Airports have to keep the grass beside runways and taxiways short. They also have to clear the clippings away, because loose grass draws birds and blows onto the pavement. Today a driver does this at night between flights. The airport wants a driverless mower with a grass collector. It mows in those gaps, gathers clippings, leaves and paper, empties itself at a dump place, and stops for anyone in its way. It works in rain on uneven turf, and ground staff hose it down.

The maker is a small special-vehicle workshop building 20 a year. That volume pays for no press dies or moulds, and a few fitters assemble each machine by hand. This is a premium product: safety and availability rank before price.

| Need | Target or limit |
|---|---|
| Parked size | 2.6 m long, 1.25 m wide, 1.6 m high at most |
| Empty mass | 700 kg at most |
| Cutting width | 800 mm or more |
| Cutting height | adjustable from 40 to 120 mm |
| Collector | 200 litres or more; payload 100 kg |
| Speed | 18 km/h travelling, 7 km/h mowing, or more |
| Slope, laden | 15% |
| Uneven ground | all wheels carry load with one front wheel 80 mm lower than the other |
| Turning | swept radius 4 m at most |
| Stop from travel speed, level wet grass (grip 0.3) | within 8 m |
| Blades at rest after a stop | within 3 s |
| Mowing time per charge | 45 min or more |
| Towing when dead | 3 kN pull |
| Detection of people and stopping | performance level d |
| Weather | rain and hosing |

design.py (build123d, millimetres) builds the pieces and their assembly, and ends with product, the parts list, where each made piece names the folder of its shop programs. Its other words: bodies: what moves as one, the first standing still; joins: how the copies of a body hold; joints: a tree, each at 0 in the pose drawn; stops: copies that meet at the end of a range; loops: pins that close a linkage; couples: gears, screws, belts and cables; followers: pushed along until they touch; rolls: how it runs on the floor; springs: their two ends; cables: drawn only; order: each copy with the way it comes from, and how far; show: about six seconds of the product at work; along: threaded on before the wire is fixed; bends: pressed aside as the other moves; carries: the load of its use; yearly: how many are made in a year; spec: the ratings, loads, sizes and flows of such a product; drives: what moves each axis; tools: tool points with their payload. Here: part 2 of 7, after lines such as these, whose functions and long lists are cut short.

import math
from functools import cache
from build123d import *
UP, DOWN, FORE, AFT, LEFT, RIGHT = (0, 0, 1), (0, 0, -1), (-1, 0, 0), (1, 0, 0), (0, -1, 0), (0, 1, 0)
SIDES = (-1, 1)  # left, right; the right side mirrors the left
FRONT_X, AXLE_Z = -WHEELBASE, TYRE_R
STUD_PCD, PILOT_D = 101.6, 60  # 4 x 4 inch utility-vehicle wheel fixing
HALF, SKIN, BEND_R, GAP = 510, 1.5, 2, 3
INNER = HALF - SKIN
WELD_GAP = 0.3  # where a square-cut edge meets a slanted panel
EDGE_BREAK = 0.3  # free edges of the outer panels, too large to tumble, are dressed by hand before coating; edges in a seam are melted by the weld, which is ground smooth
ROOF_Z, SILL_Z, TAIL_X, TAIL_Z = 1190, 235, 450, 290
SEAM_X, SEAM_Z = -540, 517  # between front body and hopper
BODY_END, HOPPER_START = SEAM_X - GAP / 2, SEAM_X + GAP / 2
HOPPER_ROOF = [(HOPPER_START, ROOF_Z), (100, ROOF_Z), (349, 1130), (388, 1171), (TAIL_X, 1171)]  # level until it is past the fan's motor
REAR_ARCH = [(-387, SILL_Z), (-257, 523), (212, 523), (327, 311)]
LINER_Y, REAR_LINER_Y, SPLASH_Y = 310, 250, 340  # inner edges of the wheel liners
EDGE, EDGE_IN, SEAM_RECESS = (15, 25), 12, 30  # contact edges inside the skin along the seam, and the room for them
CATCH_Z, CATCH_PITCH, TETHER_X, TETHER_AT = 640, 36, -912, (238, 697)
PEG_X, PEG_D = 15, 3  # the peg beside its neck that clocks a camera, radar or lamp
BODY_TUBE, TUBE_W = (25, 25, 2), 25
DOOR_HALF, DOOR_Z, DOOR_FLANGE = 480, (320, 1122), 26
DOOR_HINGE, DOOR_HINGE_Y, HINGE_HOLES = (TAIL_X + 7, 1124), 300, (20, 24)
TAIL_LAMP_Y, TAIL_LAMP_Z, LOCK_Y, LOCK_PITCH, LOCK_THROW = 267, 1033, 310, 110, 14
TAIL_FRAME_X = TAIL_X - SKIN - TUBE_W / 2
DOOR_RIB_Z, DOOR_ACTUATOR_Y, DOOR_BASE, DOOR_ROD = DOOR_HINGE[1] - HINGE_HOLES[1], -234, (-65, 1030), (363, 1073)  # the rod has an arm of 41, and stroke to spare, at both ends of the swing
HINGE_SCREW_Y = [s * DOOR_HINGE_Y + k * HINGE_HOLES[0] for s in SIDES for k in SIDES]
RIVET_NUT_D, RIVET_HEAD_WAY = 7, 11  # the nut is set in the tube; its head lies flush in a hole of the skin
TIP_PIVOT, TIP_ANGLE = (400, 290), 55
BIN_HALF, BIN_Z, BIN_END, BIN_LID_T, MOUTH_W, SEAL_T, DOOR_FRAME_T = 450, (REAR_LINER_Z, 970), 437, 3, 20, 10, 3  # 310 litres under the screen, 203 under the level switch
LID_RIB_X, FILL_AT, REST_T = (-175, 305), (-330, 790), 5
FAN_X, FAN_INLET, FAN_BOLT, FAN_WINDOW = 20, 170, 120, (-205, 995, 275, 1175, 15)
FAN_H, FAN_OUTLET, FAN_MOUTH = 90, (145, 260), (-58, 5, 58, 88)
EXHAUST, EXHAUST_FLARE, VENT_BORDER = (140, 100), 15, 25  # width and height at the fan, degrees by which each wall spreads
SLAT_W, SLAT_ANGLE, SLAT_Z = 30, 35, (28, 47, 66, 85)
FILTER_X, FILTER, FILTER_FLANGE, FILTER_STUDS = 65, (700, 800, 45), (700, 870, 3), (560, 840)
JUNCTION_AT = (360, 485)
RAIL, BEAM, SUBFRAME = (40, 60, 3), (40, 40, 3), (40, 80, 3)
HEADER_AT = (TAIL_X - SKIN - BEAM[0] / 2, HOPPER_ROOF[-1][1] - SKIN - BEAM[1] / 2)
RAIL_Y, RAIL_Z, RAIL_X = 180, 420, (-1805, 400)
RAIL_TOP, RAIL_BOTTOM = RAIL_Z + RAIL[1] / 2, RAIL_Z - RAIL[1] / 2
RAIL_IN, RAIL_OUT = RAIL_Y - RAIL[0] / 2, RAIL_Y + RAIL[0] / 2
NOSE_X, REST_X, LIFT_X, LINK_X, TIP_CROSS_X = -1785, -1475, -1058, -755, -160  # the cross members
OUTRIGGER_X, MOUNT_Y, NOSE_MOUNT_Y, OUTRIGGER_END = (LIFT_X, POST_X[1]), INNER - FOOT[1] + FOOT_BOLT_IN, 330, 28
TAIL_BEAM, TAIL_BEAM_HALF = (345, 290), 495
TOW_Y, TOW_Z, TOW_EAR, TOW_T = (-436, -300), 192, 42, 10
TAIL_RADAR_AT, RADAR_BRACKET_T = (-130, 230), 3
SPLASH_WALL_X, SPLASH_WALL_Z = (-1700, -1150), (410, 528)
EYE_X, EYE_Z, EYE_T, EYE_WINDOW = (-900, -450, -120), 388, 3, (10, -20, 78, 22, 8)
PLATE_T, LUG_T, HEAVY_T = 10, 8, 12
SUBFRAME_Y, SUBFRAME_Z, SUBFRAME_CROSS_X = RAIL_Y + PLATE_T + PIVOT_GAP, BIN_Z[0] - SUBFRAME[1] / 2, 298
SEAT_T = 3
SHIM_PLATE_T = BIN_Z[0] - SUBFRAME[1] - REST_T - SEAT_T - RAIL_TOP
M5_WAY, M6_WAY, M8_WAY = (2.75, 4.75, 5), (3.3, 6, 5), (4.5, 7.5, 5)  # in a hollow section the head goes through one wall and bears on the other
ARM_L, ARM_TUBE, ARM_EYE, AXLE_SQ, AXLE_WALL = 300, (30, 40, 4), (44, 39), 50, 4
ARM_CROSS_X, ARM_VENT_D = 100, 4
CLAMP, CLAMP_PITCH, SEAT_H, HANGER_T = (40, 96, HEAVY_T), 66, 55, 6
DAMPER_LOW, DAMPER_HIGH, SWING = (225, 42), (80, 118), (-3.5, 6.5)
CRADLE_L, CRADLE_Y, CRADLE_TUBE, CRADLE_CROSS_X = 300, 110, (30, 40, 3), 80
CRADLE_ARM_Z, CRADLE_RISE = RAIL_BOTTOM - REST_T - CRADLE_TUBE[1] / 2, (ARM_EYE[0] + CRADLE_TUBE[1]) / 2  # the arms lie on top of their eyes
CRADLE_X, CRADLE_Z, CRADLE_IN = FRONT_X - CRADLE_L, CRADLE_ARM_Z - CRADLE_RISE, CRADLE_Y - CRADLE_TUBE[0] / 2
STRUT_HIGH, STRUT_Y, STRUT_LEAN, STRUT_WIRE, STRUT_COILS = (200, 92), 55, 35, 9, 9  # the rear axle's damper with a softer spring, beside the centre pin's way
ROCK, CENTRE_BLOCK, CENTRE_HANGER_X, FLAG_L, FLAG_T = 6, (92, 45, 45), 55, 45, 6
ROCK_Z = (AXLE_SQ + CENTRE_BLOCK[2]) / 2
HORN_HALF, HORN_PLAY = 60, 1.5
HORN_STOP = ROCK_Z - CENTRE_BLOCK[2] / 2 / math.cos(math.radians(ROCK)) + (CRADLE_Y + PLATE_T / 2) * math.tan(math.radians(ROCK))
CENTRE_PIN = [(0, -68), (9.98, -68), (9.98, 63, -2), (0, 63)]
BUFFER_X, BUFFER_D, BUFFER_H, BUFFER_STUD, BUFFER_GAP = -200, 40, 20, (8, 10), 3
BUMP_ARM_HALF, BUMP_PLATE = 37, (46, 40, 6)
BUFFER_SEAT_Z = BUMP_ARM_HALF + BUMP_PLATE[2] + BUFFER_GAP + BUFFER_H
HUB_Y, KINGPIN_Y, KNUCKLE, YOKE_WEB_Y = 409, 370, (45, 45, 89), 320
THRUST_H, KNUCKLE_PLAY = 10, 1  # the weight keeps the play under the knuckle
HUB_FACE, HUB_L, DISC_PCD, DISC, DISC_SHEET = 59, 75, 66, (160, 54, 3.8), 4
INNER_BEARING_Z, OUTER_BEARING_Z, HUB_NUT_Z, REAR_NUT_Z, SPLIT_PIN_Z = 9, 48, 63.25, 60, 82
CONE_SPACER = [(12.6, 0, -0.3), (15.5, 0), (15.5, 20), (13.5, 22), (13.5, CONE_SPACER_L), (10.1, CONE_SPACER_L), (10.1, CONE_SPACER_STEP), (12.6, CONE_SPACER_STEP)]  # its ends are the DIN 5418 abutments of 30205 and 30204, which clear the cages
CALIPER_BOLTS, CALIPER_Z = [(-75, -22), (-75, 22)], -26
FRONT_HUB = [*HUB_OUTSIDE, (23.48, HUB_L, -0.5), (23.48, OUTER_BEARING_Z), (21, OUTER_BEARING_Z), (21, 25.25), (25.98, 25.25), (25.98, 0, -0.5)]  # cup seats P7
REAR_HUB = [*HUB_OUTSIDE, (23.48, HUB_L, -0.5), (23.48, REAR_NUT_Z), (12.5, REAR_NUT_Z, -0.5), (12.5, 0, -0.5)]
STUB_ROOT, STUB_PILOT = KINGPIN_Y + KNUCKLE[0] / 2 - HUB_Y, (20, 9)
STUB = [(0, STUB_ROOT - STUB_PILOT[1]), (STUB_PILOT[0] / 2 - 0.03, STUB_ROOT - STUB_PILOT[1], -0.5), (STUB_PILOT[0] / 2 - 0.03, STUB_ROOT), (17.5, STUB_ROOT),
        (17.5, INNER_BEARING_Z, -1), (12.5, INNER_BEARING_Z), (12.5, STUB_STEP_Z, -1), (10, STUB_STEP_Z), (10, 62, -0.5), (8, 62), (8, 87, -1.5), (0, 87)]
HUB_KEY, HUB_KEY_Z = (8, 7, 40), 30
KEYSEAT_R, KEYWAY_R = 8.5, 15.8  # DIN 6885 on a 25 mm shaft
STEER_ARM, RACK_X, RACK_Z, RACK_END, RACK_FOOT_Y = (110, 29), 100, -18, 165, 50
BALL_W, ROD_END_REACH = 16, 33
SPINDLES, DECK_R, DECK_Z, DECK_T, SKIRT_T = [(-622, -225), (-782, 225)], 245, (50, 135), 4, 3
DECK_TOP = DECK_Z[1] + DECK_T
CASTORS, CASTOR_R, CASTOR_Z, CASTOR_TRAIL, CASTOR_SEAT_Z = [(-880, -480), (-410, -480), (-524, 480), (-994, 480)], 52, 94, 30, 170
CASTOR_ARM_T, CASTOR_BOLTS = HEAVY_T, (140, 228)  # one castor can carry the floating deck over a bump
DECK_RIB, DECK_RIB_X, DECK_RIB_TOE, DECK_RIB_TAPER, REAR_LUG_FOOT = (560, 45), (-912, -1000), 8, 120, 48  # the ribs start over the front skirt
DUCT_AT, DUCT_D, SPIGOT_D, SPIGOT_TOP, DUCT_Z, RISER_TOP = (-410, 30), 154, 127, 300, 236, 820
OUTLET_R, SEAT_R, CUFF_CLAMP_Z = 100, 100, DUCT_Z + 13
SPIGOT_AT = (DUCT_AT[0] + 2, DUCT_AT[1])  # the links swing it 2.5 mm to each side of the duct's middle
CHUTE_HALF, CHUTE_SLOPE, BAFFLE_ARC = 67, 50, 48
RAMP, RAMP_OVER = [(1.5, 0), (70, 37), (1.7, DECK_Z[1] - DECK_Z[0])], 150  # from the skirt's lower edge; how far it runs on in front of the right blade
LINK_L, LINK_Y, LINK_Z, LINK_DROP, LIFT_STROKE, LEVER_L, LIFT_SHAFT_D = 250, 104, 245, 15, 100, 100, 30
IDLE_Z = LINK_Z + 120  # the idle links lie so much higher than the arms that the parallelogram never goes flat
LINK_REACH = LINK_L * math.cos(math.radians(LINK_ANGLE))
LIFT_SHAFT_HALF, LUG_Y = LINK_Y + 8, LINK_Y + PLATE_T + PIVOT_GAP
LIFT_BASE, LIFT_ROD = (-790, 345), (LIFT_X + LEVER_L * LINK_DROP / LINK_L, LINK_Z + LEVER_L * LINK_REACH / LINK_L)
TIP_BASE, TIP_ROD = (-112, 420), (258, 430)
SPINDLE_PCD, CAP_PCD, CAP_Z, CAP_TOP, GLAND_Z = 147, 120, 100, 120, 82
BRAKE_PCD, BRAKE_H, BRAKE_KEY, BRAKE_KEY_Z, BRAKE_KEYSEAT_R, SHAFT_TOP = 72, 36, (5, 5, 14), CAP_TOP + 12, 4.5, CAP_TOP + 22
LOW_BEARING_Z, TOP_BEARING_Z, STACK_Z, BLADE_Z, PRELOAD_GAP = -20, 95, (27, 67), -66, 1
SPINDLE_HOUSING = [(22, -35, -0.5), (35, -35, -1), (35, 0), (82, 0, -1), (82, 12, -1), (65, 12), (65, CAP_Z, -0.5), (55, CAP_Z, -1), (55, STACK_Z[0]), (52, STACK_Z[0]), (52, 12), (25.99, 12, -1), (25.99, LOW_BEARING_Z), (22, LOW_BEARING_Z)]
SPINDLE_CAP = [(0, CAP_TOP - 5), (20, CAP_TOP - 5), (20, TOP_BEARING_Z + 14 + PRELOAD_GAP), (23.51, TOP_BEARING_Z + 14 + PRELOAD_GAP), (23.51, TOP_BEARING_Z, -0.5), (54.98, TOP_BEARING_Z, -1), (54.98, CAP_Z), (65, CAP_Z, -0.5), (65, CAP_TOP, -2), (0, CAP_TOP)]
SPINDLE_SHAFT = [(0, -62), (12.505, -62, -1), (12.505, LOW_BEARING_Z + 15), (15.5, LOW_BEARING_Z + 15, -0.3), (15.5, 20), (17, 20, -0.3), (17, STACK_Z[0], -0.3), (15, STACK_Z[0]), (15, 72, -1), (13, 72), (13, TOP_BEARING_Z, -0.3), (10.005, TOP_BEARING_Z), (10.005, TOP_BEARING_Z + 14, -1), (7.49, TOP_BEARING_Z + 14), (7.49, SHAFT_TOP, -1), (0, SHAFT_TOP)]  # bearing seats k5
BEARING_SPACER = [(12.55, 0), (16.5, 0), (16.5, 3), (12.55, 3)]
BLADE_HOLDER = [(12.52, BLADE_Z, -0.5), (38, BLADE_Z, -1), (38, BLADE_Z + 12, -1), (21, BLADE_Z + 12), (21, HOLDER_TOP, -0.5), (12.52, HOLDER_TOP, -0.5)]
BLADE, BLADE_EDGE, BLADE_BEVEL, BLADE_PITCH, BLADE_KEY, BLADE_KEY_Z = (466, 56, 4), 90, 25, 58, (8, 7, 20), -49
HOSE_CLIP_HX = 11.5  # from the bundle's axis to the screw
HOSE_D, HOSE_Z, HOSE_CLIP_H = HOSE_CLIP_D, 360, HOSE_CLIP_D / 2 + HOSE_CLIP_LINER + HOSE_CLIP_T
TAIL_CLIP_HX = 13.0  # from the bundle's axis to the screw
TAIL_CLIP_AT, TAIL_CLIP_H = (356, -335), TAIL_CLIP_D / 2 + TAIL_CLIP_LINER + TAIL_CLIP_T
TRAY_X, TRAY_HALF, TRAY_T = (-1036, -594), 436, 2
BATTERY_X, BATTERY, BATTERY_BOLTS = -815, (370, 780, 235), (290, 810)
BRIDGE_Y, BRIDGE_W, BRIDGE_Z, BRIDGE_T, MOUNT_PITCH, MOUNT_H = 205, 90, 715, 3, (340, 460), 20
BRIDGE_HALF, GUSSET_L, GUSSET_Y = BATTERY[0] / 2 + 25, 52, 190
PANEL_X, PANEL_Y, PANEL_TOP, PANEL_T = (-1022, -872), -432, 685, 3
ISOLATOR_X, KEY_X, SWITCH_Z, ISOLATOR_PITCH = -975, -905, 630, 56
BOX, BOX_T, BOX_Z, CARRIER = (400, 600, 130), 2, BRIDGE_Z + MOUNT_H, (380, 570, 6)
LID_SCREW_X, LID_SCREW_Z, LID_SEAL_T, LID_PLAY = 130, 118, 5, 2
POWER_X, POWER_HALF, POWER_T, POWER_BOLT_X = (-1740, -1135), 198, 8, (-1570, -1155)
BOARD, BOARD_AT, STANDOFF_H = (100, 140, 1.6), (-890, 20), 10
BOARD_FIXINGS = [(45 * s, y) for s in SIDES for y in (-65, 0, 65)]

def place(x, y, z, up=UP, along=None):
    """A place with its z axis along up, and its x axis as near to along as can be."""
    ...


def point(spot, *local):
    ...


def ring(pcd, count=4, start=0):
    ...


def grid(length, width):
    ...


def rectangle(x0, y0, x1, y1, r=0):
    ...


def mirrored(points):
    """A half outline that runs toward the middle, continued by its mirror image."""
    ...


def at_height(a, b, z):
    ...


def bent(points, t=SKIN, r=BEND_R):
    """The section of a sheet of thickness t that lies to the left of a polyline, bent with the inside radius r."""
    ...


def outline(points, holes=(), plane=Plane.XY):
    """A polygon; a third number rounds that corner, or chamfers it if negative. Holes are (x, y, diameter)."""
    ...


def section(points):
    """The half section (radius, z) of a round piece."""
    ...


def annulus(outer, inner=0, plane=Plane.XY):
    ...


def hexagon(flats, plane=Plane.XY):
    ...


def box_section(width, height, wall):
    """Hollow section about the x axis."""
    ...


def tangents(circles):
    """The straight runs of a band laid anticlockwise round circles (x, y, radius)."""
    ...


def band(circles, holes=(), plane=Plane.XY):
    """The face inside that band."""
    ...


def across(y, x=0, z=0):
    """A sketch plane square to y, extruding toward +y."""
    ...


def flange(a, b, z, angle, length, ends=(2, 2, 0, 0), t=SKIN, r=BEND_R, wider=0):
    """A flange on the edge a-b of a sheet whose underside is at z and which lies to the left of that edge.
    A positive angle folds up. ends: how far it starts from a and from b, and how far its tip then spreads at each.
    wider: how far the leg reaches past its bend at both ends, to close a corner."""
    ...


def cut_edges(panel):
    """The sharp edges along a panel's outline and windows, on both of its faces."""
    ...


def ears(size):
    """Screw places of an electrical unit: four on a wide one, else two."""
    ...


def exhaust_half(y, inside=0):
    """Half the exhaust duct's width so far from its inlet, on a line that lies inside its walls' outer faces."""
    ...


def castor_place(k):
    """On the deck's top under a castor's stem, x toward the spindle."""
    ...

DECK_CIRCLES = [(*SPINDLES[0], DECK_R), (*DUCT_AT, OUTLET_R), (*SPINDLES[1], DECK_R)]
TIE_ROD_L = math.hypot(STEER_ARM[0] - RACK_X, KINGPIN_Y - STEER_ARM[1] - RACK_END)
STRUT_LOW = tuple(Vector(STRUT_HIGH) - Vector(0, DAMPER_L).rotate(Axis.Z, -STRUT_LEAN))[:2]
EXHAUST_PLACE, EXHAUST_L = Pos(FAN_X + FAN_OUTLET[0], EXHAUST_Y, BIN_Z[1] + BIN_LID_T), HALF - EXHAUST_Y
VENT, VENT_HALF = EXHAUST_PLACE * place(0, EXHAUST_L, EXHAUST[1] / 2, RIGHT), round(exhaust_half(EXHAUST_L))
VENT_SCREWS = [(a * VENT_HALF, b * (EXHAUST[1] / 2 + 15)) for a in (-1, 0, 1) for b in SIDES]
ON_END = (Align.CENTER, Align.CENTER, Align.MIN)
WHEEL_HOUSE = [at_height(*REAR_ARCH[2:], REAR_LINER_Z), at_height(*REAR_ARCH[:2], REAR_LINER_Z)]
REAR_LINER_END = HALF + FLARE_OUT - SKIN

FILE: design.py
def make_hopper_flank(dressed=True):
    low = SEAM_Z + GAP / 2
    with BuildPart() as part:
        extrude(outline([*HOPPER_ROOF, (TAIL_X, TAIL_Z), at_height(*REAR_ARCH[2:], TAIL_Z), *WHEEL_HOUSE, at_height(*REAR_ARCH[:2], low), (HOPPER_START, low)], plane=Plane.XZ), SKIN / 2, both=True)
        if dressed:
            chamfer(cut_edges(part.part), EDGE_BREAK)
    return part.part


def round_vent(out, holes=(), plane=Plane.XY, corner=2):
    """The outside of the exhaust duct's mouth, moved outward."""
    x, y = VENT_HALF + out, EXHAUST[1] / 2 + out
    return outline(rectangle(-x, -y, x, y, corner), holes, plane)


def make_vented_flank(dressed=True):
    """The hopper's right flank, through which the fan blows out."""
    vent = Pos(0, -HALF, 0) * VENT
    with BuildPart() as part:
        add(make_hopper_flank(dressed=False))
        extrude(round_vent(2, plane=Plane(vent)), SKIN, both=True, mode=Mode.SUBTRACT)
        with Locations(*[vent * Pos(*p) for p in VENT_SCREWS]):
            Hole(3.2, 5)
        if dressed:
            chamfer(cut_edges(part.part), EDGE_BREAK)
    return part.part


def make_hopper_roof(dressed=True):
    with BuildPart() as part:
        extrude(outline(bent([(TAIL_X, DOOR_HINGE[1] + 2), *HOPPER_ROOF[::-1]]), plane=Plane.XZ), INNER, both=True)
        with Locations(*[place(TAIL_X, y, DOOR_HINGE[1] + HINGE_HOLES[1], AFT) for y in HINGE_SCREW_Y]):
            Hole(RIVET_HEAD_WAY / 2, 5)
        if dressed:  # at the seam and over the door
            chamfer(cut_edges(part.part).filter_by(Axis.Y), EDGE_BREAK)
    return part.part


def make_hopper_wall():
    """Stands back from the seam, and its lower corners are cut off, to clear the contact edges. The fan goes in through the window."""
    face, low, high = Plane.YZ.offset(HOPPER_START + SEAM_RECESS), BIN_Z[0] - 5, ROOF_Z - SKIN
    with BuildPart() as part:
        extrude(outline([(-INNER, low, -30), (INNER, low, -30), (INNER, high), (-INNER, high)], plane=face), SKIN)
        extrude(outline(rectangle(*FAN_WINDOW), plane=face), SKIN, mode=Mode.SUBTRACT)
    return part.part


def make_rear_liner(dressed=True):
    with BuildPart() as part:
        extrude(outline(bent([REAR_ARCH[3], *WHEEL_HOUSE, at_height(*REAR_ARCH[:2], SEAM_Z + GAP)]), plane=Plane.XZ), (REAR_LINER_END - REAR_LINER_Y) / 2, both=True)
        if dressed:
            chamfer(cut_edges(part.part), EDGE_BREAK)
    return part.part


def make_tail_post():
    with BuildPart() as part:
        extrude(box_section(*BODY_TUBE), HEADER_AT[1] - BEAM[1] / 2 - TAIL_Z - TUBE_W)
    return part.part


def make_tail_header():
    """Lies on the tail posts, behind the roof's turned-down edge, and carries the door's hinges."""
    with BuildPart() as part:
        extrude(box_section(*BEAM), INNER, both=True)
        with Locations(*[place(y, -BEAM[0] / 2, DOOR_HINGE[1] + HINGE_HOLES[1] - HEADER_AT[1], LEFT) for y in HINGE_SCREW_Y]):
            Hole(RIVET_NUT_D / 2, 5)
    return part.part


def make_tail_sill():
    with BuildPart() as part:
        extrude(box_section(*BODY_TUBE), INNER, both=True)
        with Locations(*[(s * LOCK_Y, 0) for s in SIDES]):
            Hole(4.5)
            with Locations(*[(s * LOCK_PITCH / 2, 0, TUBE_W / 2) for s in SIDES]):
                CounterBoreHole(*M5_WAY)
    return part.part


def make_tail_door(dressed=True):
    """Drawn on the tail's face, x across and y up."""
    back = SKIN + BEND_R
    corners = [p[:2] for p in rectangle(back - DOOR_HALF, DOOR_Z[0] + back, DOOR_HALF - back, DOOR_Z[1] - back)]
    with BuildPart() as part:
        extrude(outline(corners, [(s * TAIL_LAMP_Y + x, TAIL_LAMP_Z, d) for s in SIDES for x, d in ((0, 12.5), (PEG_X, PEG_D + 0.2))]), -SKIN)
        for a, b in zip(corners, [*corners[1:], corners[0]]):
            add(flange(a, b, -SKIN, -90, DOOR_FLANGE - back, (1, 1, 0, 0)))
        with Locations(*[(y, DOOR_RIB_Z) for y in HINGE_SCREW_Y]):
            Hole(RIVET_HEAD_WAY / 2, 5)
        for s in SIDES:  # the bolts bear on the front edge of these slots
            extrude(outline(rectangle(-10, -7, 10, 4.5, 3), plane=across(DOOR_Z[0], s * LOCK_Y, TAIL_FRAME_X - TAIL_X)), SKIN, mode=Mode.SUBTRACT)
        if dressed:  # the flanges' rim
            chamfer(cut_edges(part.part).group_by(Axis.Z)[0], EDGE_BREAK)
    return part.part


def make_door_rib():
    """Leads the actuator's force from the lug to the hinges."""
    with BuildPart() as part:
        extrude(box_section(*BODY_TUBE), DOOR_HALF - SKIN - BEND_R, both=True)
        with Locations(*[place(y, -TUBE_W / 2, 0, LEFT) for y in HINGE_SCREW_Y]):
            Hole(RIVET_NUT_D / 2, 5)
    return part.part


def make_door_lug():
    """The throat behind its eye clears the actuator's fork when the door is wide open."""
    (x, z), skin, rib = DOOR_ROD, TAIL_X - SKIN, DOOR_RIB_Z - TUBE_W / 2
    root = [(skin, z - 15), (skin, rib), (skin - TUBE_W, rib), (skin - TUBE_W, rib + 21)]
    with BuildPart() as part:
        extrude(outline([(x - 15, z - 15, 14), *root, (x + 52, rib + 21), (x + 24, z + 1, 4), (x + 6, z + 15, 12), (x - 15, z + 15, 14)], [(x, z, 12.2)], Plane.XZ), LUG_T / 2, both=True)
    return part.part


# ---------------------------------------------------------------- bin and its subframe
BIN_START = HOPPER_START + SEAM_RECESS + SKIN


def make_bin():
    with BuildPart() as part:
        extrude(outline(bent(mirrored([(-BIN_HALF, BIN_Z[1]), (-BIN_HALF, BIN_Z[0])])), plane=Plane.YZ.offset(BIN_START)), BIN_END - BIN_START)
        with Locations((*DUCT_AT, BIN_Z[0])):
            Hole(DUCT_D / 2 + 0.2, 5)
        with Locations(place(FILL_AT[0], -BIN_HALF, FILL_AT[1], LEFT)):
            Hole(8.15, 5)
    return part.part


def make_bin_lid():
    with BuildPart() as part:
        extrude(outline(rectangle(BIN_START, -BIN_HALF, BIN_END, BIN_HALF), [(FAN_X, 0, FAN_INLET), *((FAN_X + x, y, 9) for x, y in grid(2 * FAN_BOLT, 2 * FAN_BOLT))]), BIN_LID_T)
        with Locations((FILTER_X, 0, BIN_LID_T)), GridLocations(*FILTER_STUDS, 2, 2):
            Hole(3, BIN_LID_T)  # for the filter's self-clinching studs
    return part.part


def make_lid_rib():
    """Keeps the lid flat under the fan's suction."""
    with BuildPart() as part:
        extrude(box_section(*BODY_TUBE), BIN_HALF, both=True)
    return part.part


def make_door_anchor():
    """A web from one rib of the lid to the other."""
    (x, z), lid, front, back = DOOR_BASE, BIN_Z[1] + BIN_LID_T, LID_RIB_X[0] + TUBE_W / 2, LID_RIB_X[1] - TUBE_W / 2
    web = lid + 22
    with BuildPart() as part:
        extrude(outline([(front, lid), (back, lid), (back, web), (x + 20, web, 8), (x + 15, z + 15, 14), (x - 15, z + 15, 14), (x - 55, web, 20), (front, web)], [(x, z, 12.2)], Plane.XZ), LUG_T / 2, both=True)
    return part.part


def make_exhaust_duct():
    """Floor and walls of the diffuser between the fan and the right flank, drawn from the middle of its inlet's lower edge.
    With its cover, flanges and slats it draws out of the flank as one, to be hosed."""
    back = SKIN + BEND_R
    corners = [(s * exhaust_half(y, back), y) for s, y in ((1, 0), (1, EXHAUST_L), (-1, EXHAUST_L), (-1, 0))]
    with BuildPart() as part:
        extrude(outline(corners), SKIN)
        add(flange(*corners[:2], 0, 90, EXHAUST[1] - SKIN - back, (1, 0, 0, 0)))
        add(flange(*corners[2:], 0, 90, EXHAUST[1] - SKIN - back, (0, 1, 0, 0)))
    return part.part


def make_exhaust_cover():
    with BuildPart() as part:
        extrude(outline(mirrored([(exhaust_half(y), y) for y in (0, EXHAUST_L)])), SKIN)
    return part.part


def outlet_flange(plane=Plane.XZ):
    """The frame round the fan's mouth."""
    with BuildSketch(plane) as sketch:
        add(outline(rectangle(-EXHAUST[0] / 2, 0, EXHAUST[0] / 2, EXHAUST[1])))
        add(outline(rectangle(*FAN_MOUTH, 2)), mode=Mode.SUBTRACT)
    return sketch.sketch


def make_exhaust_flange():
    with BuildPart() as part:
        extrude(outlet_flange(), SKIN)
    return part.part


def make_exhaust_seal():
    with BuildPart() as part:
        extrude(outlet_flange(), SEAL_T)
    return part.part


def make_vent_frame(dressed=True):
    with BuildPart() as part:
        extrude(round_vent(VENT_BORDER, [(*p, 5.5) for p in VENT_SCREWS], corner=10), SKIN)
        extrude(round_vent(-SKIN), SKIN, mode=Mode.SUBTRACT)
        if dressed:
            chamfer(cut_edges(part.part), EDGE_BREAK)
    return part.part


SLAT_RUN = SLAT_W * math.cos(math.radians(SLAT_ANGLE))
SLAT_Y = EXHAUST_L - SLAT_RUN - 2


def make_vent_slat():
    """Turns the air down onto the turf, and keeps rain out."""
    with BuildPart() as part:
        extrude(outline(mirrored([(exhaust_half(SLAT_Y, SKIN), 0), (exhaust_half(SLAT_Y + SLAT_RUN, SKIN), SLAT_W)])), SKIN)
    return part.part


def mouth_frame(x, wider=0):
    half, (low, high) = BIN_HALF - SKIN, BIN_Z
    with BuildSketch(Plane.YZ.offset(x)) as sketch:
        with Locations((0, (low + SKIN + high) / 2)):
            RectangleRounded(2 * (half + MOUTH_W + wider), high - low - SKIN + 2 * (MOUTH_W + wider), 10)
            RectangleRounded(2 * (half - wider), high - low - SKIN - 2 * wider, BEND_R, mode=Mode.SUBTRACT)
    return sketch.sketch


def make_bin_mouth():
    with BuildPart() as part:
        extrude(mouth_frame(BIN_END), SKIN)
    return part.part


def make_door_seal():
    """A narrow strip of soft, half-open foam: 118 N squeeze it, and the door's actuator presses there with 163."""
    with BuildPart() as part:
        extrude(mouth_frame(BIN_END + SKIN, -5), SEAL_T)
    return part.part


def make_door_frame():
    """Stiffens the door and squeezes the foam by 3; the actuator draws the door shut before the bolts go in."""
    with BuildPart() as part:
        extrude(mouth_frame(TAIL_X - SKIN), -DOOR_FRAME_T)
    return part.part


def make_deflector():
    """Turns the stream from the riser toward the tail and along the screen's face, which it sweeps clean."""
    back, level = FILTER_X - FILTER[0] / 2 - 5, BIN_Z[1] - FILTER[2]
    with BuildPart() as part:
        extrude(outline(bent([(back, BIN_Z[1]), (back, level), (DUCT_AT[0] - 30, level), (BIN_START + 2, RISER_TOP - 10)]), plane=Plane.XZ), BIN_HALF - SKIN, both=True)
    return part.part


RISER_Z = RAIL_TOP + SEAT_T + SEAL_T - 3  # the foam ring is squeezed by 3


def make_riser():
    with BuildPart() as part:
        extrude(annulus(DUCT_D, DUCT_D - 4), RISER_TOP - RISER_Z - SEAT_T)
    return part.part


def make_riser_flange():
    with BuildPart() as part:
        extrude(annulus(2 * SEAT_R, DUCT_D - 4), SEAT_T)
    return part.part

def make_duct_seal():
    with BuildPart() as part:
        extrude(annulus(2 * SEAT_R - 4, DUCT_D + 6), SEAL_T)
    return part.part


def make_subframe_rail():
    with BuildPart() as part:
        extrude(box_section(*SUBFRAME), TAIL_FRAME_X - TUBE_W / 2 - BIN_START)
    return part.part


def make_subframe_cross():
    with BuildPart() as part:
        extrude(box_section(*SUBFRAME), SUBFRAME_Y - SUBFRAME[0] / 2, both=True)
    return part.part


def make_tip_plate():
    (x, z), back = TIP_PIVOT, TAIL_FRAME_X - TUBE_W / 2
    holes = [(x, z, 14), *((JUNCTION_AT[0] + u, JUNCTION_AT[1], 5) for u, _ in ears(UNITS["Junction box"][0]))]
    with BuildPart() as part:
        extrude(outline([(x - 20, z - 20, 16), (back, z - 20, 16), (back, BIN_Z[0] - 8), (x - 110, BIN_Z[0] - 8), (x - 110, SUBFRAME_Z - SUBFRAME[1] / 2), (x - 20, z + 60, 30)], holes, Plane.XZ), PLATE_T / 2, both=True)
    return part.part


def make_tip_horn():
    (x, z), under = TIP_ROD, SUBFRAME_Z - SUBFRAME[1] / 2
    with BuildPart() as part:
        extrude(outline([(x - 15, z - 15, 14), (x + 25, z - 15, 10), (SUBFRAME_CROSS_X + 20, under), (SUBFRAME_CROSS_X - 20, under), (SUBFRAME_CROSS_X - 20, under + 30), (x - 15, z + 15, 14)], [(x, z, 12.2)], Plane.XZ), LUG_T / 2, both=True)
    return part.part


def make_rest_pad():
    with BuildPart() as part:
        extrude(outline(rectangle(-40, -15, 40, 15, 4)), REST_T)
    return part.part


def make_rest_shim():
    """Chosen from 2 to 8 mm plate with the hopper in place, so that its seam stands evenly open."""
    with BuildPart() as part:
        extrude(outline(rectangle(-45, -18, 45, 18, 4)), SHIM_PLATE_T)
    return part.part


# ---------------------------------------------------------------- chassis
def make_rail():
    with BuildPart() as part:
        extrude(box_section(*RAIL), RAIL_X[1] - RAIL_X[0])
        with Locations(*[place(x - RAIL_X[0], 0, -RAIL[1] / 2, DOWN) for x in POWER_BOLT_X]):
            CounterBoreHole(*M8_WAY)
    return part.part


def make_cross_member():
    with BuildPart() as part:
        extrude(box_section(*RAIL), RAIL_IN, both=True)
    return part.part


def make_outrigger():
    with BuildPart() as part:
        extrude(box_section(*BEAM), MOUNT_Y + OUTRIGGER_END - RAIL_OUT)
        with Locations(place(MOUNT_Y - RAIL_OUT, 0, -BEAM[1] / 2, DOWN)):
            CounterBoreHole(*M8_WAY)
    return part.part


def make_nose_outrigger():
    with BuildPart() as part:
        extrude(box_section(*BEAM), NOSE_MOUNT_Y + OUTRIGGER_END - RAIL_OUT)
        with Locations(place(NOSE_MOUNT_Y - RAIL_OUT, 0, -BEAM[1] / 2, DOWN)):
            CounterBoreHole(*M8_WAY)
    return part.part


def make_battery_bearer():
    """Lies under the tray and takes a bolt of the battery."""
    with BuildPart() as part:
        extrude(box_section(*BEAM), TRAY_HALF - 6 - RAIL_OUT)
        with Locations(place(BATTERY_BOLTS[1] / 2 - RAIL_OUT, 0, -BEAM[1] / 2, DOWN)):
            CounterBoreHole(*M8_WAY)
    return part.part


def make_splash_wall():
    """Stands on a rail between a front tyre and the power plate; the harness runs over its top."""
    low, high = SPLASH_WALL_Z
    with BuildPart() as part:
        extrude(outline(bent([(LINER_Y - 5, high), (RAIL_OUT, high), (RAIL_OUT, low)]), plane=Plane.YZ), (SPLASH_WALL_X[1] - SPLASH_WALL_X[0]) / 2, both=True)
    return part.part


def make_radar_bracket():
    """Drawn like its radar, x downward."""
    with BuildPart() as part:
        extrude(outline(rectangle(TAIL_RADAR_AT[1] - TAIL_BEAM[1] - 12, -50, 35, 50, 8), [(0, 0, 16.3), (PEG_X, 0, PEG_D + 0.2)]), -RADAR_BRACKET_T)
    return part.part


TOW_BOLT_Y = (TOW_Y[0] - TOW_EAR, TOW_Y[1] + TOW_EAR)


def make_tail_beam():
    with BuildPart() as part:
        extrude(box_section(*BEAM), TAIL_BEAM_HALF, both=True)
        with Locations(*[(y, 0, BEAM[1] / 2) for y in TOW_BOLT_Y]):
            CounterBoreHole(*M8_WAY)
        with Locations((TAIL_CLIP_AT[1], TAIL_BEAM[0] - TAIL_CLIP_AT[0] + TAIL_CLIP_HX, BEAM[1] / 2)):
            Hole(2.5, 5)
    return part.part


def make_tow_loop():
    """The plated loop under the tail; it takes a pull of 3 kN, twice what the laden machine needs on a 15% slope with its brakes released by hand."""
    (a, b), top, t = TOW_Y, TAIL_BEAM[1] - BEAM[1] / 2, TOW_T
    with BuildPart() as part:
        extrude(outline(bent([(b + TOW_EAR + 17, top), (b - t, top), (b - t, TOW_Z + t), (a + t, TOW_Z + t), (a + t, top), (a - TOW_EAR - 17, top)], t, 2 * t), plane=Plane.YZ), BEAM[0] / 2, both=True)
        with Locations(*[(0, y, top) for y in TOW_BOLT_Y]):
            Hole(4.5, t)
    return part.part


def make_drop_plate():
    (x, z), (u, v), half = TIP_PIVOT, TAIL_BEAM, BEAM[0] / 2
    with BuildPart() as part:
        extrude(outline([(u - 60, RAIL_TOP - 10), (u - 60, RAIL_BOTTOM), (u - half, v + half), (u + half, v + half), (u + half, z - 20), (x + 20, z - 20, 18), (x + 20, z + 10, 18), (x - 5, RAIL_BOTTOM), (x - 5, RAIL_TOP - 10)], [(x, z, 12)], Plane.XZ), PLATE_T / 2, both=True)
    return part.part


def make_pivot_cheek():
    """Sits astride the tail beam; with the drop plate it makes the fork that holds a pin of the hopper in double shear."""
    (x, z), u, half = TIP_PIVOT, TAIL_BEAM[0], BEAM[0] / 2
    side = [(u + half, half), (u - 5, half), (u - 5, half + 12, 4), (u + half + 5, half + 12, 8), (x - 15, 20, 8), (x + 20, 20, 18)]
    with BuildPart() as part:
        extrude(outline([(a, z + s * b, *r) for s in SIDES for a, b, *r in side[::-s]], [(x, z, 12)], Plane.XZ), HEAVY_T / 2, both=True)
    return part.part


def make_arm_hanger():
    (x, z), top = DAMPER_HIGH, RAIL_TOP - AXLE_Z - 10
    with BuildPart() as part:
        extrude(outline([(-22, top), (-22, -22, 20), (26, -22, 20), (x + 26, z + 14), (x + 26, top)], [(0, 0, 12.3), (x, z, 10.3)], Plane.XZ), HANGER_T / 2, both=True)
    return part.part


def hanger_outline(d, z):
    """A plate that hangs from a cross member to a lift pivot at the height z."""
    top = RAIL_BOTTOM - z
    return outline([(-20, top), (-20, -20, 18), (20, -20, 18), (20, top)], [(0, 0, d)], Plane.XZ)


def make_shaft_hanger():
    with BuildPart() as part:
        extrude(hanger_outline(14, LINK_Z), PLATE_T / 2, both=True)
    return part.part


def make_link_hanger():
    with BuildPart() as part:
        extrude(hanger_outline(10, IDLE_Z), PLATE_T / 2, both=True)
    return part.part


def make_lift_lug():
    x, z = LIFT_BASE
    with BuildPart() as part:
        extrude(outline([(x - 15, z - 15, 14), (x + 25, z - 15, 10), (LINK_X + 20, RAIL_BOTTOM), (LINK_X - 20, RAIL_BOTTOM), (x - 15, z + 15, 14)], [(x, z, 12.2)], Plane.XZ), LUG_T / 2, both=True)
    return part.part


def make_tip_lug():
    (x, z), root = TIP_BASE, TIP_CROSS_X + RAIL[0] / 2
    with BuildPart() as part:
        extrude(outline([(root, z - 24), (x + 15, z - 14, 12), (x + 15, z + 14, 12), (root, z + 24)], [(x, z, 12.2)], Plane.XZ), LUG_T / 2, both=True)
    return part.part


def make_cable_eye():
    with BuildPart() as part:
        extrude(outline([(0, -30, 6), (86, -30, 12), (86, 30, 12), (0, 50)]), EYE_T / 2, both=True)
        extrude(outline(rectangle(*EYE_WINDOW)), EYE_T / 2, both=True, mode=Mode.SUBTRACT)
    return part.part


def make_duct_seat():
    x, y = DUCT_AT
    with BuildPart() as part:
        extrude(outline(rectangle(x - SEAT_R, -SUBFRAME_Y - 20, x + SEAT_R, SUBFRAME_Y + 20, 6), [(x, y, DUCT_D - 4)]), SEAT_T)
    return part.part


def make_duct():
    with BuildPart() as part:
        extrude(annulus(DUCT_D, DUCT_D - 4), RAIL_TOP - DUCT_Z)
    return part.part


def make_battery_tray():
    with BuildPart() as part:
        extrude(outline(bent(mirrored([(TRAY_HALF, -25), (TRAY_HALF, TRAY_T)]), TRAY_T), plane=Plane.YZ.offset(TRAY_X[0])), TRAY_X[1] - TRAY_X[0])
        with Locations(*[(BATTERY_X + x, y, TRAY_T) for x, y in grid(*BATTERY_BOLTS)]):
            Hole(4.5, 5)
    return part.part


def make_bridge():
    with BuildPart() as part:
        extrude(outline(bent(mirrored([(BRIDGE_HALF, RAIL_TOP + TRAY_T), (BRIDGE_HALF, BRIDGE_Z)]), BRIDGE_T, 3), plane=Plane.XZ), BRIDGE_W / 2, both=True)
        with Locations(*[(x, y, BRIDGE_Z) for x, y in grid(MOUNT_PITCH[0], MOUNT_PITCH[1] - 2 * BRIDGE_Y)]):
            Hole(3.3, 5)
        with Locations(*[place(-BRIDGE_HALF, s * (TETHER_AT[0] - BRIDGE_Y), TETHER_AT[1], FORE) for s in SIDES]):
            Hole(2.5, 5)
    return part.part


def make_bridge_gusset():
    """Braces a leg of a bridge on the rail; its foot steps over the tray's edge."""
    step, top = BATTERY_X - BRIDGE_HALF - TRAY_X[0] + 2, BRIDGE_Z - RAIL_TOP - 10
    with BuildPart() as part:
        extrude(outline([(0, TRAY_T), (step, TRAY_T), (step, 0), (GUSSET_L, 0), (GUSSET_L, 15), (10, top, 4), (0, top)], plane=Plane.XZ), BRIDGE_T / 2, both=True)
    return part.part


def make_switch_panel():
    """Holds the isolator, the key switch and the 24 V fuses behind the left hatch, beside the charging socket."""
    (front, back), foot = PANEL_X, RAIL_TOP + TRAY_T
    with BuildPart() as part:
        extrude(outline(bent([(front, PANEL_Y + 90), (front, PANEL_Y), (back, PANEL_Y)], PANEL_T, 3), plane=Plane.XY.offset(foot)), PANEL_TOP - foot)
        extrude(outline(rectangle(front - 1, SWITCH_Z - 60, front + 10, PANEL_TOP + 1), plane=Plane.XZ), -PANEL_Y, mode=Mode.SUBTRACT)  # lets the isolator's cables out
        for x, d in ((ISOLATOR_X, 41), *((ISOLATOR_X + s * ISOLATOR_PITCH / 2, 5.5) for s in SIDES), (KEY_X, 16.3)):
            with Locations(place(x, PANEL_Y, SWITCH_Z, LEFT)):
                Hole(d / 2, 5)
        with Locations(*FUSE_EARS):
            Hole(2.75, 5)
    return part.part


# ---------------------------------------------------------------- swing arms, drawn about their pivot
ARM_END = ARM_L - AXLE_SQ / 2 - CLAMP[2]


def make_arm_eye():
    with BuildPart() as part:
        Box(ARM_EYE[0], ARM_EYE[1], ARM_EYE[0])
        extrude(annulus(25, 0, Plane.XZ), ARM_EYE[1], both=True, mode=Mode.SUBTRACT)
    return part.part


def make_arm_tube():
    with BuildPart() as part:
        extrude(box_section(*ARM_TUBE), ARM_END - ARM_EYE[0] / 2)
    return part.part


def make_arm_cross():
    """Lies flat between the arms and makes one frame of them; it takes the body's roll in torsion, off the flanges and the transaxle."""
    with BuildPart() as part:
        extrude(box_section(*RAIL), RAIL_Y - ARM_TUBE[0] / 2, both=True)
        with Locations(place(0, -RAIL[0] / 2, 0, LEFT)):
            Hole(ARM_VENT_D / 2, 5)  # vent, underneath
    return part.part


def clamp_outline(d):
    return outline(rectangle(-CLAMP[0] / 2, -CLAMP[1] / 2, CLAMP[0] / 2, CLAMP[1] / 2, 6), [(0, s * CLAMP_PITCH / 2, d) for s in SIDES], Plane.YZ)


def make_arm_flange():
    with BuildPart() as part:
        extrude(clamp_outline(11), CLAMP[2])
    return part.part


def make_axle_clamp():
    with BuildPart() as part:
        extrude(clamp_outline(10), CLAMP[2])
    return part.part


def make_damper_lug():
    x, z = DAMPER_LOW
    with BuildPart() as part:
        extrude(outline([(x - 36, -10), (x + 26, -10), (x + 16, z + 16, 14), (x - 8, z + 16, 10), (x - 36, 8)], [(x, z, 10.3)], Plane.XZ), HANGER_T / 2, both=True)
    return part.part


# ---------------------------------------------------------------- cradle of the front axle, drawn about its pivot
def make_cradle_hanger():
    """Wraps the lower rear corner of the nose cross member."""
    root, low = NOSE_X + RAIL[0] / 2 - CRADLE_X, RAIL_BOTTOM - CRADLE_Z
    with BuildPart() as part:
        extrude(outline([(root, low), (root - 28, low), (root - 28, low - 6), (-12, -18, 17), (18, -18, 17), (18, 6, 17), (root + 8, low + 30), (root, low + 30)], [(0, 0, 12.3)], Plane.XZ), HANGER_T / 2, both=True)
    return part.part


def make_cradle_arm():
    with BuildPart() as part:
        extrude(box_section(*CRADLE_TUBE), ARM_EYE[0] / 2 + CRADLE_L + HORN_HALF + 6)
    return part.part


def make_cradle_cross():
    with BuildPart() as part:
        extrude(box_section(*CRADLE_TUBE), CRADLE_IN, both=True)
        with Locations(place(0, 0, -CRADLE_TUBE[1] / 2, DOWN)):
            Hole(ARM_VENT_D / 2, 5)  # vent, underneath
    return part.part


def make_lower_strut_lug():
    """Hangs from the cradle's cross tube, and reaches under the spring's seat."""
    (x, z), front, back, top = STRUT_LOW, CRADLE_CROSS_X - CRADLE_TUBE[0] / 2, CRADLE_CROSS_X + CRADLE_TUBE[0] / 2, ARM_EYE[0] / 2
    with BuildPart() as part:
        extrude(outline([(front, top), (front, z + 20, 20), (x - 10, z - 16, 14), (x + 16, z - 16, 14), (x + 16, z + 8, 14), (x - 17, z + 32, 8), (back, top)], [(x, z, 10.3)], Plane.XZ), HANGER_T / 2, both=True)
    return part.part


def make_upper_strut_lug():
    (x, z), root, middle = STRUT_HIGH, REST_X - RAIL[0] / 2 - CRADLE_X, RAIL_Z - CRADLE_Z
    with BuildPart() as part:
        extrude(outline([(root, middle + 25), (x - 16, z + 14, 14), (x - 16, z - 14, 14), (root, middle - 25)], [(x, z, 10.3)], Plane.XZ), HANGER_T / 2, both=True)
    return part.part


# ---------------------------------------------------------------- front axle and wheel ends
YOKE_Z = (-KNUCKLE[2] / 2 - KNUCKLE_PLAY, KNUCKLE[2] / 2 + THRUST_H)  # inner faces of the yoke


def make_axle_beam():
    with BuildPart() as part:
        extrude(box_section(AXLE_SQ, AXLE_SQ, AXLE_WALL), YOKE_WEB_Y, both=True)
        with Locations(*[place(s * RACK_FOOT_Y, AXLE_SQ / 2, 0, RIGHT) for s in SIDES]):
            CounterBoreHole(*M8_WAY)
    return part.part


def make_centre_block():
    with BuildPart() as part:
        Box(*CENTRE_BLOCK)
        extrude(annulus(23, 0, Plane.YZ), CENTRE_BLOCK[0], both=True, mode=Mode.SUBTRACT)
    return part.part


def make_centre_hanger():
    """Spans the cradle from arm to arm."""
    low, top = (CRADLE_ARM_Z - AXLE_Z - ROCK_Z + s * (CRADLE_TUBE[1] / 2 - 5) for s in SIDES)
    with BuildPart() as part:
        extrude(outline(mirrored([(20, FLAG_L + 15, 20), (CRADLE_IN, top), (CRADLE_IN, low), (45, 26, 20), (20, -24, 20)]), [(0, 0, 20), (0, FLAG_L, 8)], Plane.YZ), PLATE_T / 2, both=True)
    return part.part


def make_centre_pin():
    """Turned from quenched and tempered bar."""
    with BuildPart() as part:
        revolve(section(CENTRE_PIN))
    return part.part


def make_pin_flag():
    """Welded on the centre pin and screwed to the front hanger."""
    with BuildPart() as part:
        extrude(band([(0, 0, 19), (0, FLAG_L, 12)], [(0, 0, 20.3), (0, FLAG_L, 9)], Plane.YZ), FLAG_T / 2, both=True)
    return part.part


def make_axle_horn():
    """Hangs from an arm of the cradle astride the beam: its legs take a knock on one wheel, and the top of its slot ends the rocking once the buffer is pressed."""
    top, slot = CRADLE_ARM_Z - CRADLE_TUBE[1] / 2 - AXLE_Z, AXLE_SQ / 2 + HORN_PLAY
    with BuildPart() as part:
        extrude(outline(mirrored([(HORN_HALF, top), (HORN_HALF, HORN_STOP, 20), (45, -28, 10), (slot, -28, 6), (slot, HORN_STOP, 4)]), plane=Plane.XZ), PLATE_T / 2, both=True)
    return part.part


def make_bump_arm():
    """Welded all round the beam; it reaches forward to its buffer, which stands near the line from the cradle's pivot to the wheel."""
    half, tip, window = BUMP_ARM_HALF, BUFFER_X - BUFFER_D / 2, (AXLE_SQ + WELD_GAP) / 2
    with BuildPart() as part:
        extrude(outline([(tip, half), (tip, half - 20, 6), (-half, -half, 20), (half, -half, 16), (half, half, 16)], plane=Plane.XZ), LUG_T / 2, both=True)
        extrude(outline(rectangle(-window, -window, window, window, 1.5 * AXLE_WALL), plane=Plane.XZ), LUG_T, both=True, mode=Mode.SUBTRACT)
    return part.part


def make_bump_plate():
    """Drawn about the buffer, which creeps aft on it as the cradle swings down."""
    length, width, t = BUMP_PLATE
    with BuildPart() as part:
        extrude(outline(rectangle(-BUFFER_D / 2, -width / 2, length - BUFFER_D / 2, width / 2, 6)), t)
    return part.part


def make_buffer_post():
    with BuildPart() as part:
        extrude(box_section(*BEAM), RAIL_BOTTOM - AXLE_Z - BUFFER_SEAT_Z - LUG_T)
        with Locations((HOSE_Z - HOSE_CLIP_HX - AXLE_Z - BUFFER_SEAT_Z - LUG_T, 0, BEAM[1] / 2)):
            Hole(2.5, 5)
    return part.part


def make_buffer_seat():
    """Closes the foot of the post."""
    x, y = BEAM[0] / 2, BEAM[1] / 2
    with BuildPart() as part:
        extrude(outline(rectangle(-x, -y, x, y, 1.5 * BEAM[2]), [(0, 0, BUFFER_STUD[0])]), LUG_T)
    return part.part


def make_axle_buffer():
    with BuildPart() as part:
        revolve(section([*shank(*BUFFER_STUD), (BUFFER_D / 2, 0), (BUFFER_D / 2, BUFFER_H, 6), (0, BUFFER_H)]))
    return part.part


def make_yoke_web():
    with BuildPart() as part:
        extrude(outline(rectangle(-AXLE_SQ / 2, YOKE_Z[0], AXLE_SQ / 2, YOKE_Z[1]), plane=Plane.XZ), HEAVY_T / 2, both=True)
    return part.part


def make_yoke_plate():
    reach = KINGPIN_Y - YOKE_WEB_Y
    with BuildPart() as part:
        extrude(outline([(-AXLE_SQ / 2, reach), (-22, -22, 20), (22, -22, 20), (AXLE_SQ / 2, reach)], [(0, 0, 20)]), PLATE_T)
    return part.part


def make_knuckle():
    with BuildPart() as part:
        Box(*KNUCKLE)
        Hole(11.5)
        extrude(annulus(STUB_PILOT[0], 0, across(0)), KNUCKLE[1], mode=Mode.SUBTRACT)  # centres the stub axle for welding
    return part.part


def make_stub_axle():
    with BuildPart() as part:
        revolve(section(STUB))
        extrude(annulus(4, 0, across(0, 0, SPLIT_PIN_Z)), 10, both=True, mode=Mode.SUBTRACT)
    return part.part


def make_cone_spacer():
    with BuildPart() as part:
        revolve(section(CONE_SPACER))
    return part.part


def make_steering_arm():
    """Drawn about the kingpin, y toward the vehicle's middle."""
    (x, y), root = STEER_ARM, KNUCKLE[0] / 2
    with BuildPart() as part:
        extrude(outline([(root, -22), (x + 16, y - 14, 12), (x + 16, y + 16, 13), (x - 14, y + 14, 20), (root, 9)], [(x, y, 12)]), HEAVY_T / 2, both=True)
    return part.part


def caliper_outline(root, plane=Plane.XY):
    return outline([(-root, -30), (-root, 30), (-88, 35, 10), (-88, -35, 10)], [(*p, 9) for p in CALIPER_BOLTS], plane)


def make_caliper_bracket():
    with BuildPart() as part:
        extrude(caliper_outline(KNUCKLE[0] / 2, Plane.XY.offset(CALIPER_Z)), -LUG_T)
    return part.part


def make_tie_rod():
    half = TIE_ROD_L / 2 - ROD_END_REACH
    with BuildPart() as part:
        extrude(hexagon(19), half, both=True)
        with Locations(place(0, 0, half), place(0, 0, -half, DOWN)):
            Cylinder(6, 56, mode=Mode.SUBTRACT)
            Cylinder(5.1, 68, mode=Mode.SUBTRACT)
    return part.part


def hub_holes():
    """Tapped holes for the wheel studs and the brake disc."""
    with BuildPart() as part:
        with Locations(*[(*p, HUB_FACE - 10) for p in ring(STUD_PCD)]):
            Cylinder(6, 10, align=ON_END)
        with Locations(*ring(DISC_PCD, start=45)):
            Cylinder(3, 16, align=ON_END)
            Cylinder(2.5, 20, align=ON_END)
    return part.part


def make_front_hub():
    with BuildPart() as part:
        revolve(section(FRONT_HUB))
        add(hub_holes(), mode=Mode.SUBTRACT)
    return part.part


def make_rear_hub():
    with BuildPart() as part:
        revolve(section(REAR_HUB))
        add(hub_holes(), mode=Mode.SUBTRACT)
        extrude(outline(rectangle(0, -HUB_KEY[0] / 2, KEYWAY_R, HUB_KEY[0] / 2)), HUB_L, mode=Mode.SUBTRACT)  # DIN 6885 keyway
    return part.part


def make_brake_disc(t=DISC[2]):
    """Cut from thicker sheet, hardened, then ground on both faces."""
    with BuildPart() as part:
        extrude(annulus(*DISC[:2], Plane.XY.offset(-DISC[2] / 2)), t / 2, both=True)
        with Locations(*ring(DISC_PCD, start=45)):
            Hole(3.3)
        with PolarLocations(68, 12):
            Hole(3)
    return part.part


# ---------------------------------------------------------------- deck
DECK_PINS = [(x + LINK_REACH, z - LINK_DROP, s) for x, z in ((LIFT_X, LINK_Z), (LINK_X, IDLE_Z)) for s in SIDES]
CASTOR_HOLES = [point(castor_place(k), d, 0, 0)[:2] for k in range(4) for d in CASTOR_BOLTS]


def make_deck_top():
    holes = [(*SPIGOT_AT, SPIGOT_D - 4), *((*p, 9) for p in CASTOR_HOLES), *((*p, 70.4) for p in SPINDLES)]
    holes += [(x + u, y + v, 9) for x, y in SPINDLES for u, v in ring(SPINDLE_PCD, start=45)]
    with BuildPart() as part:
        extrude(band([(x, y, r - SKIRT_T / 2) for x, y, r in DECK_CIRCLES], holes), DECK_T)
    return part.part


def skirt(first, last, runs):
    """The part of the deck's wall that follows the band's straight runs from the middle of the first to the middle of the last."""
    edges = [tangents([(x, y, r - d) for x, y, r in DECK_CIRCLES]) for d in (0, SKIRT_T)]
    with BuildSketch(Plane.XY.offset(DECK_Z[0])) as sketch:
        with BuildLine():
            ends = []
            for edge in edges:
                lines = [[Vector(p) for p in edge[k]] for k in runs]
                lines[0][0] += (lines[0][1] - lines[0][0]) * first
                lines[-1][1] -= (lines[-1][1] - lines[-1][0]) * last
                for (a, b), (c, _) in zip(lines, lines[1:]):
                    TangentArc(b, c, tangent=b - a)
                for a, b in lines:
                    Line(a, b)
                ends.append((lines[0][0], lines[-1][1]))
            for a, b in zip(*ends):
                Line(a, b)
        make_face()
    return sketch.sketch


def make_left_skirt(dressed=True):
    with BuildPart() as part:
        extrude(skirt(0.5, 0.5, (2, 0)), DECK_Z[1] - DECK_Z[0])
        if dressed:  # lower edge
            chamfer(cut_edges(part.part).group_by(Axis.Z)[0], EDGE_BREAK)
    return part.part


def make_right_skirt(dressed=True):
    with BuildPart() as part:
        extrude(skirt(0.5, 0.5, (0, 1, 2)), DECK_Z[1] - DECK_Z[0])
        if dressed:  # lower edge
            chamfer(cut_edges(part.part).group_by(Axis.Z)[0], EDGE_BREAK)
    return part.part


def make_spigot():
    with BuildPart() as part:
        extrude(annulus(SPIGOT_D, SPIGOT_D - 4), SPIGOT_TOP - DECK_TOP)
    return part.part


def make_deck_lug():
    foot = DECK_TOP - LINK_Z + LINK_DROP
    with BuildPart() as part:
        extrude(outline([(-34, foot), (24, foot), (17, 17, 15), (-17, 17, 15)], [(0, 0, 10)], Plane.XZ), PLATE_T / 2, both=True)
    return part.part


def make_rear_lug():
    foot = DECK_TOP - IDLE_Z + LINK_DROP
    with BuildPart() as part:
        extrude(outline([(-REAR_LUG_FOOT / 2, foot), (REAR_LUG_FOOT / 2, foot), (17, 17, 15), (-15, 17, 15)], [(0, 0, 10)], Plane.XZ), PLATE_T / 2, both=True)
    return part.part


def make_deck_rib():
    """Lies against both lugs of a side, and leads their loads over the deck's top to the skirt."""
    length, height = DECK_RIB
    with BuildPart() as part:
        extrude(outline([(0, 0), (length, 0), (length, DECK_RIB_TOE, 4), (length - DECK_RIB_TAPER, height), (DECK_RIB_TAPER, height), (0, DECK_RIB_TOE, 4)], plane=Plane.XZ), DECK_T / 2, both=True)
    return part.part


# The blades turn toward each other and throw the grass aft between them, into a chute that points at that place
CHUTE = place(*DUCT_AT, DECK_Z[0], UP, (Vector(SPINDLES[0]) + Vector(SPINDLES[1])) / 2 - Vector(DUCT_AT))
CHUTE_SPINDLES = [Plane(CHUTE).to_local_coords(Vector(p)) for p in SPINDLES]
BAFFLE_R = DECK_R - SKIRT_T
TONGUES = [math.asin((abs(p.Y) - CHUTE_HALF) / BAFFLE_R) for p in CHUTE_SPINDLES]  # where its walls meet the baffles

def make_chute():
    """Its mouth lies between the blades' circles, and its back is a ramp up to the spigot."""
    t, height, slope = SKIRT_T, DECK_Z[1] - DECK_Z[0], math.radians(CHUTE_SLOPE)
    left, right = (p.X - BAFFLE_R * math.cos(a) for p, a in zip(CHUTE_SPINDLES, TONGUES))
    half, back, run = CHUTE_HALF - 2 * t, 8, 72
    corners = [(back, -half), (right, -half), (left, half), (back, half)]
    with BuildPart() as part:
        extrude(outline(corners), t)
        add(flange(*corners[:2], 0, 90, height - 2 * t, (0, 0, run, 0), t, t))
        add(flange(*corners[2:], 0, 90, height - 2 * t, (0, 0, 0, run), t, t))
        add(flange(corners[3], corners[0], 0, CHUTE_SLOPE, (height - t * (2 - math.cos(slope))) / math.sin(slope), (1, 1, 0, 0), t, t))
    return part.part


def make_baffle():
    """Leads what passes the chute's tongue round the blade's circle and back toward the skirt."""
    wall = outline(rectangle(BAFFLE_R - SKIRT_T, 0, BAFFLE_R, DECK_Z[1] - DECK_Z[0]), plane=Plane.XZ)
    with BuildPart() as part:
        revolve(wall, Axis.Z, BAFFLE_ARC)
        extrude(wall, 20)
    return part.part


def make_nose_ramp(dressed=True):
    """Lifts the floating deck over what stands between the wheel tracks; x points forward from the skirt."""
    with BuildPart() as part:
        extrude(outline(bent(RAMP, SKIRT_T, 6), plane=Plane.XZ.offset(RAMP_OVER)), -math.dist(*SPINDLES) - RAMP_OVER)
        if dressed:
            chamfer(cut_edges(part.part), EDGE_BREAK)
    return part.part


def make_castor_arm():
    rise, end = CASTOR_SEAT_Z - DECK_TOP, CASTOR_BOLTS[1] + 14
    with BuildPart() as part:
        extrude(outline(bent([(-20, rise), (45, rise), (108, 0), (end, 0)], CASTOR_ARM_T, CASTOR_ARM_T), plane=Plane.XZ), 20, both=True)
        extrude(outline(rectangle(-20, -20, end, 20, 14)), 2 * rise, mode=Mode.INTERSECT)
        Hole(6.5)
        with Locations(*[(x, 0) for x in CASTOR_BOLTS]):
            Hole(4.5)
    return part.part


# ---------------------------------------------------------------- blade spindle and deck lift
def make_spindle_housing():
    with BuildPart() as part:
        revolve(section(SPINDLE_HOUSING))
        with Locations(*[(*p, 0) for p in ring(SPINDLE_PCD, start=45)]):
            Cylinder(4, 12, align=ON_END, mode=Mode.SUBTRACT)
        with Locations(*[(*p, CAP_Z) for p in ring(CAP_PCD, start=45)]):
            Hole(2.5, 13)
            Hole(2.1, 17)
        extrude(annulus(20, 0, Plane((0, 0, GLAND_Z), RIGHT, FORE)), 70, mode=Mode.SUBTRACT)
    return part.part


def make_spindle_cap():
    with BuildPart() as part:
        revolve(section(SPINDLE_CAP))
        with Locations(*[(*p, CAP_Z) for p in ring(CAP_PCD, start=45)]):
            Cylinder(2.75, CAP_TOP - CAP_Z, align=ON_END, mode=Mode.SUBTRACT)
        Hole(8.5)
        with Locations(*[(*p, CAP_TOP) for p in ring(BRAKE_PCD, 3)]):
            Hole(2, 11)
            Hole(1.65, 15)
    return part.part


def keyseat(key, z, floor=KEYSEAT_R):
    """The outline of a round-ended key at the bottom of its seat."""
    with BuildSketch(Plane((floor, 0, z), UP, AFT)) as sketch:
        SlotOverall(key[2], key[0])
    return sketch.sketch


def make_spindle_shaft():
    with BuildPart() as part:
        revolve(section(SPINDLE_SHAFT))
        extrude(keyseat(BLADE_KEY, BLADE_KEY_Z), 10, mode=Mode.SUBTRACT)
        extrude(keyseat(BRAKE_KEY, BRAKE_KEY_Z, BRAKE_KEYSEAT_R), 10, mode=Mode.SUBTRACT)
        with Locations((0, 0, SPINDLE_SHAFT[0][1])):
            Cylinder(5, 24, align=ON_END, mode=Mode.SUBTRACT)
            Cylinder(4.25, 30, align=ON_END, mode=Mode.SUBTRACT)
    return part.part


def make_blade_holder():
    with BuildPart() as part:
        revolve(section(BLADE_HOLDER))
        extrude(outline(rectangle(0, -BLADE_KEY[0] / 2, KEYWAY_R, BLADE_KEY[0] / 2), plane=Plane.XY.offset(BLADE_Z)), -BLADE_Z, mode=Mode.SUBTRACT)  # DIN 6885 keyway
        with Locations(*ring(BLADE_PITCH, 2)):
            Hole(4)
    return part.part


def make_bearing_spacer():
    """Between the blade holder and the lower bearing, of which it touches the inner ring only."""
    with BuildPart() as part:
        revolve(section(BEARING_SPACER))
    return part.part


def make_blade(sharp=True):
    """The left one, which turns clockwise seen from above; the wings behind the edges lift the grass."""
    tip, half, t = BLADE[0] / 2, BLADE[1] / 2, BLADE[2]
    root = tip - BLADE_EDGE
    end = [(tip, -half), (tip, 4), (root - 10, 4), (root - 30, half)]
    with BuildPart() as part:
        extrude(outline([*end, *((-x, -y) for x, y in end)], [(0, 0, 10.5), *((*p, 8.5) for p in ring(BLADE_PITCH, 2))]), t)
        for s in SIDES:
            add(flange((s * tip, 4 * s), (s * root, 4 * s), 0, 30, 22, (0, 0, 0, 0), t, 8))
            if sharp:
                run = t / math.tan(math.radians(BLADE_BEVEL))
                extrude(outline([(-s * half, 0), (-s * half, t), (s * (run - half), t)], plane=Plane.YZ.offset(s * root)), s * BLADE_EDGE, mode=Mode.SUBTRACT)
    return part.part


def make_counter_blade(sharp=True):
    return mirror(make_blade(sharp), Plane.XZ)


def make_lift_shaft():
    with BuildPart() as part:
        extrude(annulus(LIFT_SHAFT_D), LIFT_SHAFT_HALF, both=True)
        with Locations(place(0, 0, LIFT_SHAFT_HALF), place(0, 0, -LIFT_SHAFT_HALF, DOWN)):
            Cylinder(5, 40, mode=Mode.SUBTRACT)
            Cylinder(4.25, 52, mode=Mode.SUBTRACT)
    return part.part


def make_lift_arm():
    with BuildPart() as part:
        extrude(band([(0, 0, 27), (LINK_L, 0, 17)], [(0, 0, LIFT_SHAFT_D + 0.3), (LINK_L, 0, 14)], Plane.XZ), PLATE_T / 2, both=True)
    return part.part


def make_lift_lever():
    with BuildPart() as part:
        extrude(band([(0, 0, 30), (0, LEVER_L, 14)], [(0, 0, LIFT_SHAFT_D + 0.3), (0, LEVER_L, 12.2)], Plane.XZ), LUG_T / 2, both=True)
    return part.part


def make_lift_link():
    with BuildPart() as part:
        extrude(band([(0, 0, 17), (LINK_L, 0, 17)], [(0, 0, 14), (LINK_L, 0, 14)], Plane.XZ), PLATE_T / 2, both=True)
    return part.part


# ---------------------------------------------------------------- electrical plates and box
BOARD_HOLES = [(BOARD_AT[0] + x, BOARD_AT[1] + y) for x, y in BOARD_FIXINGS]
LID_Z = BOX[2] + LID_SEAL_T - 1.5  # the seal is squeezed by 1.5
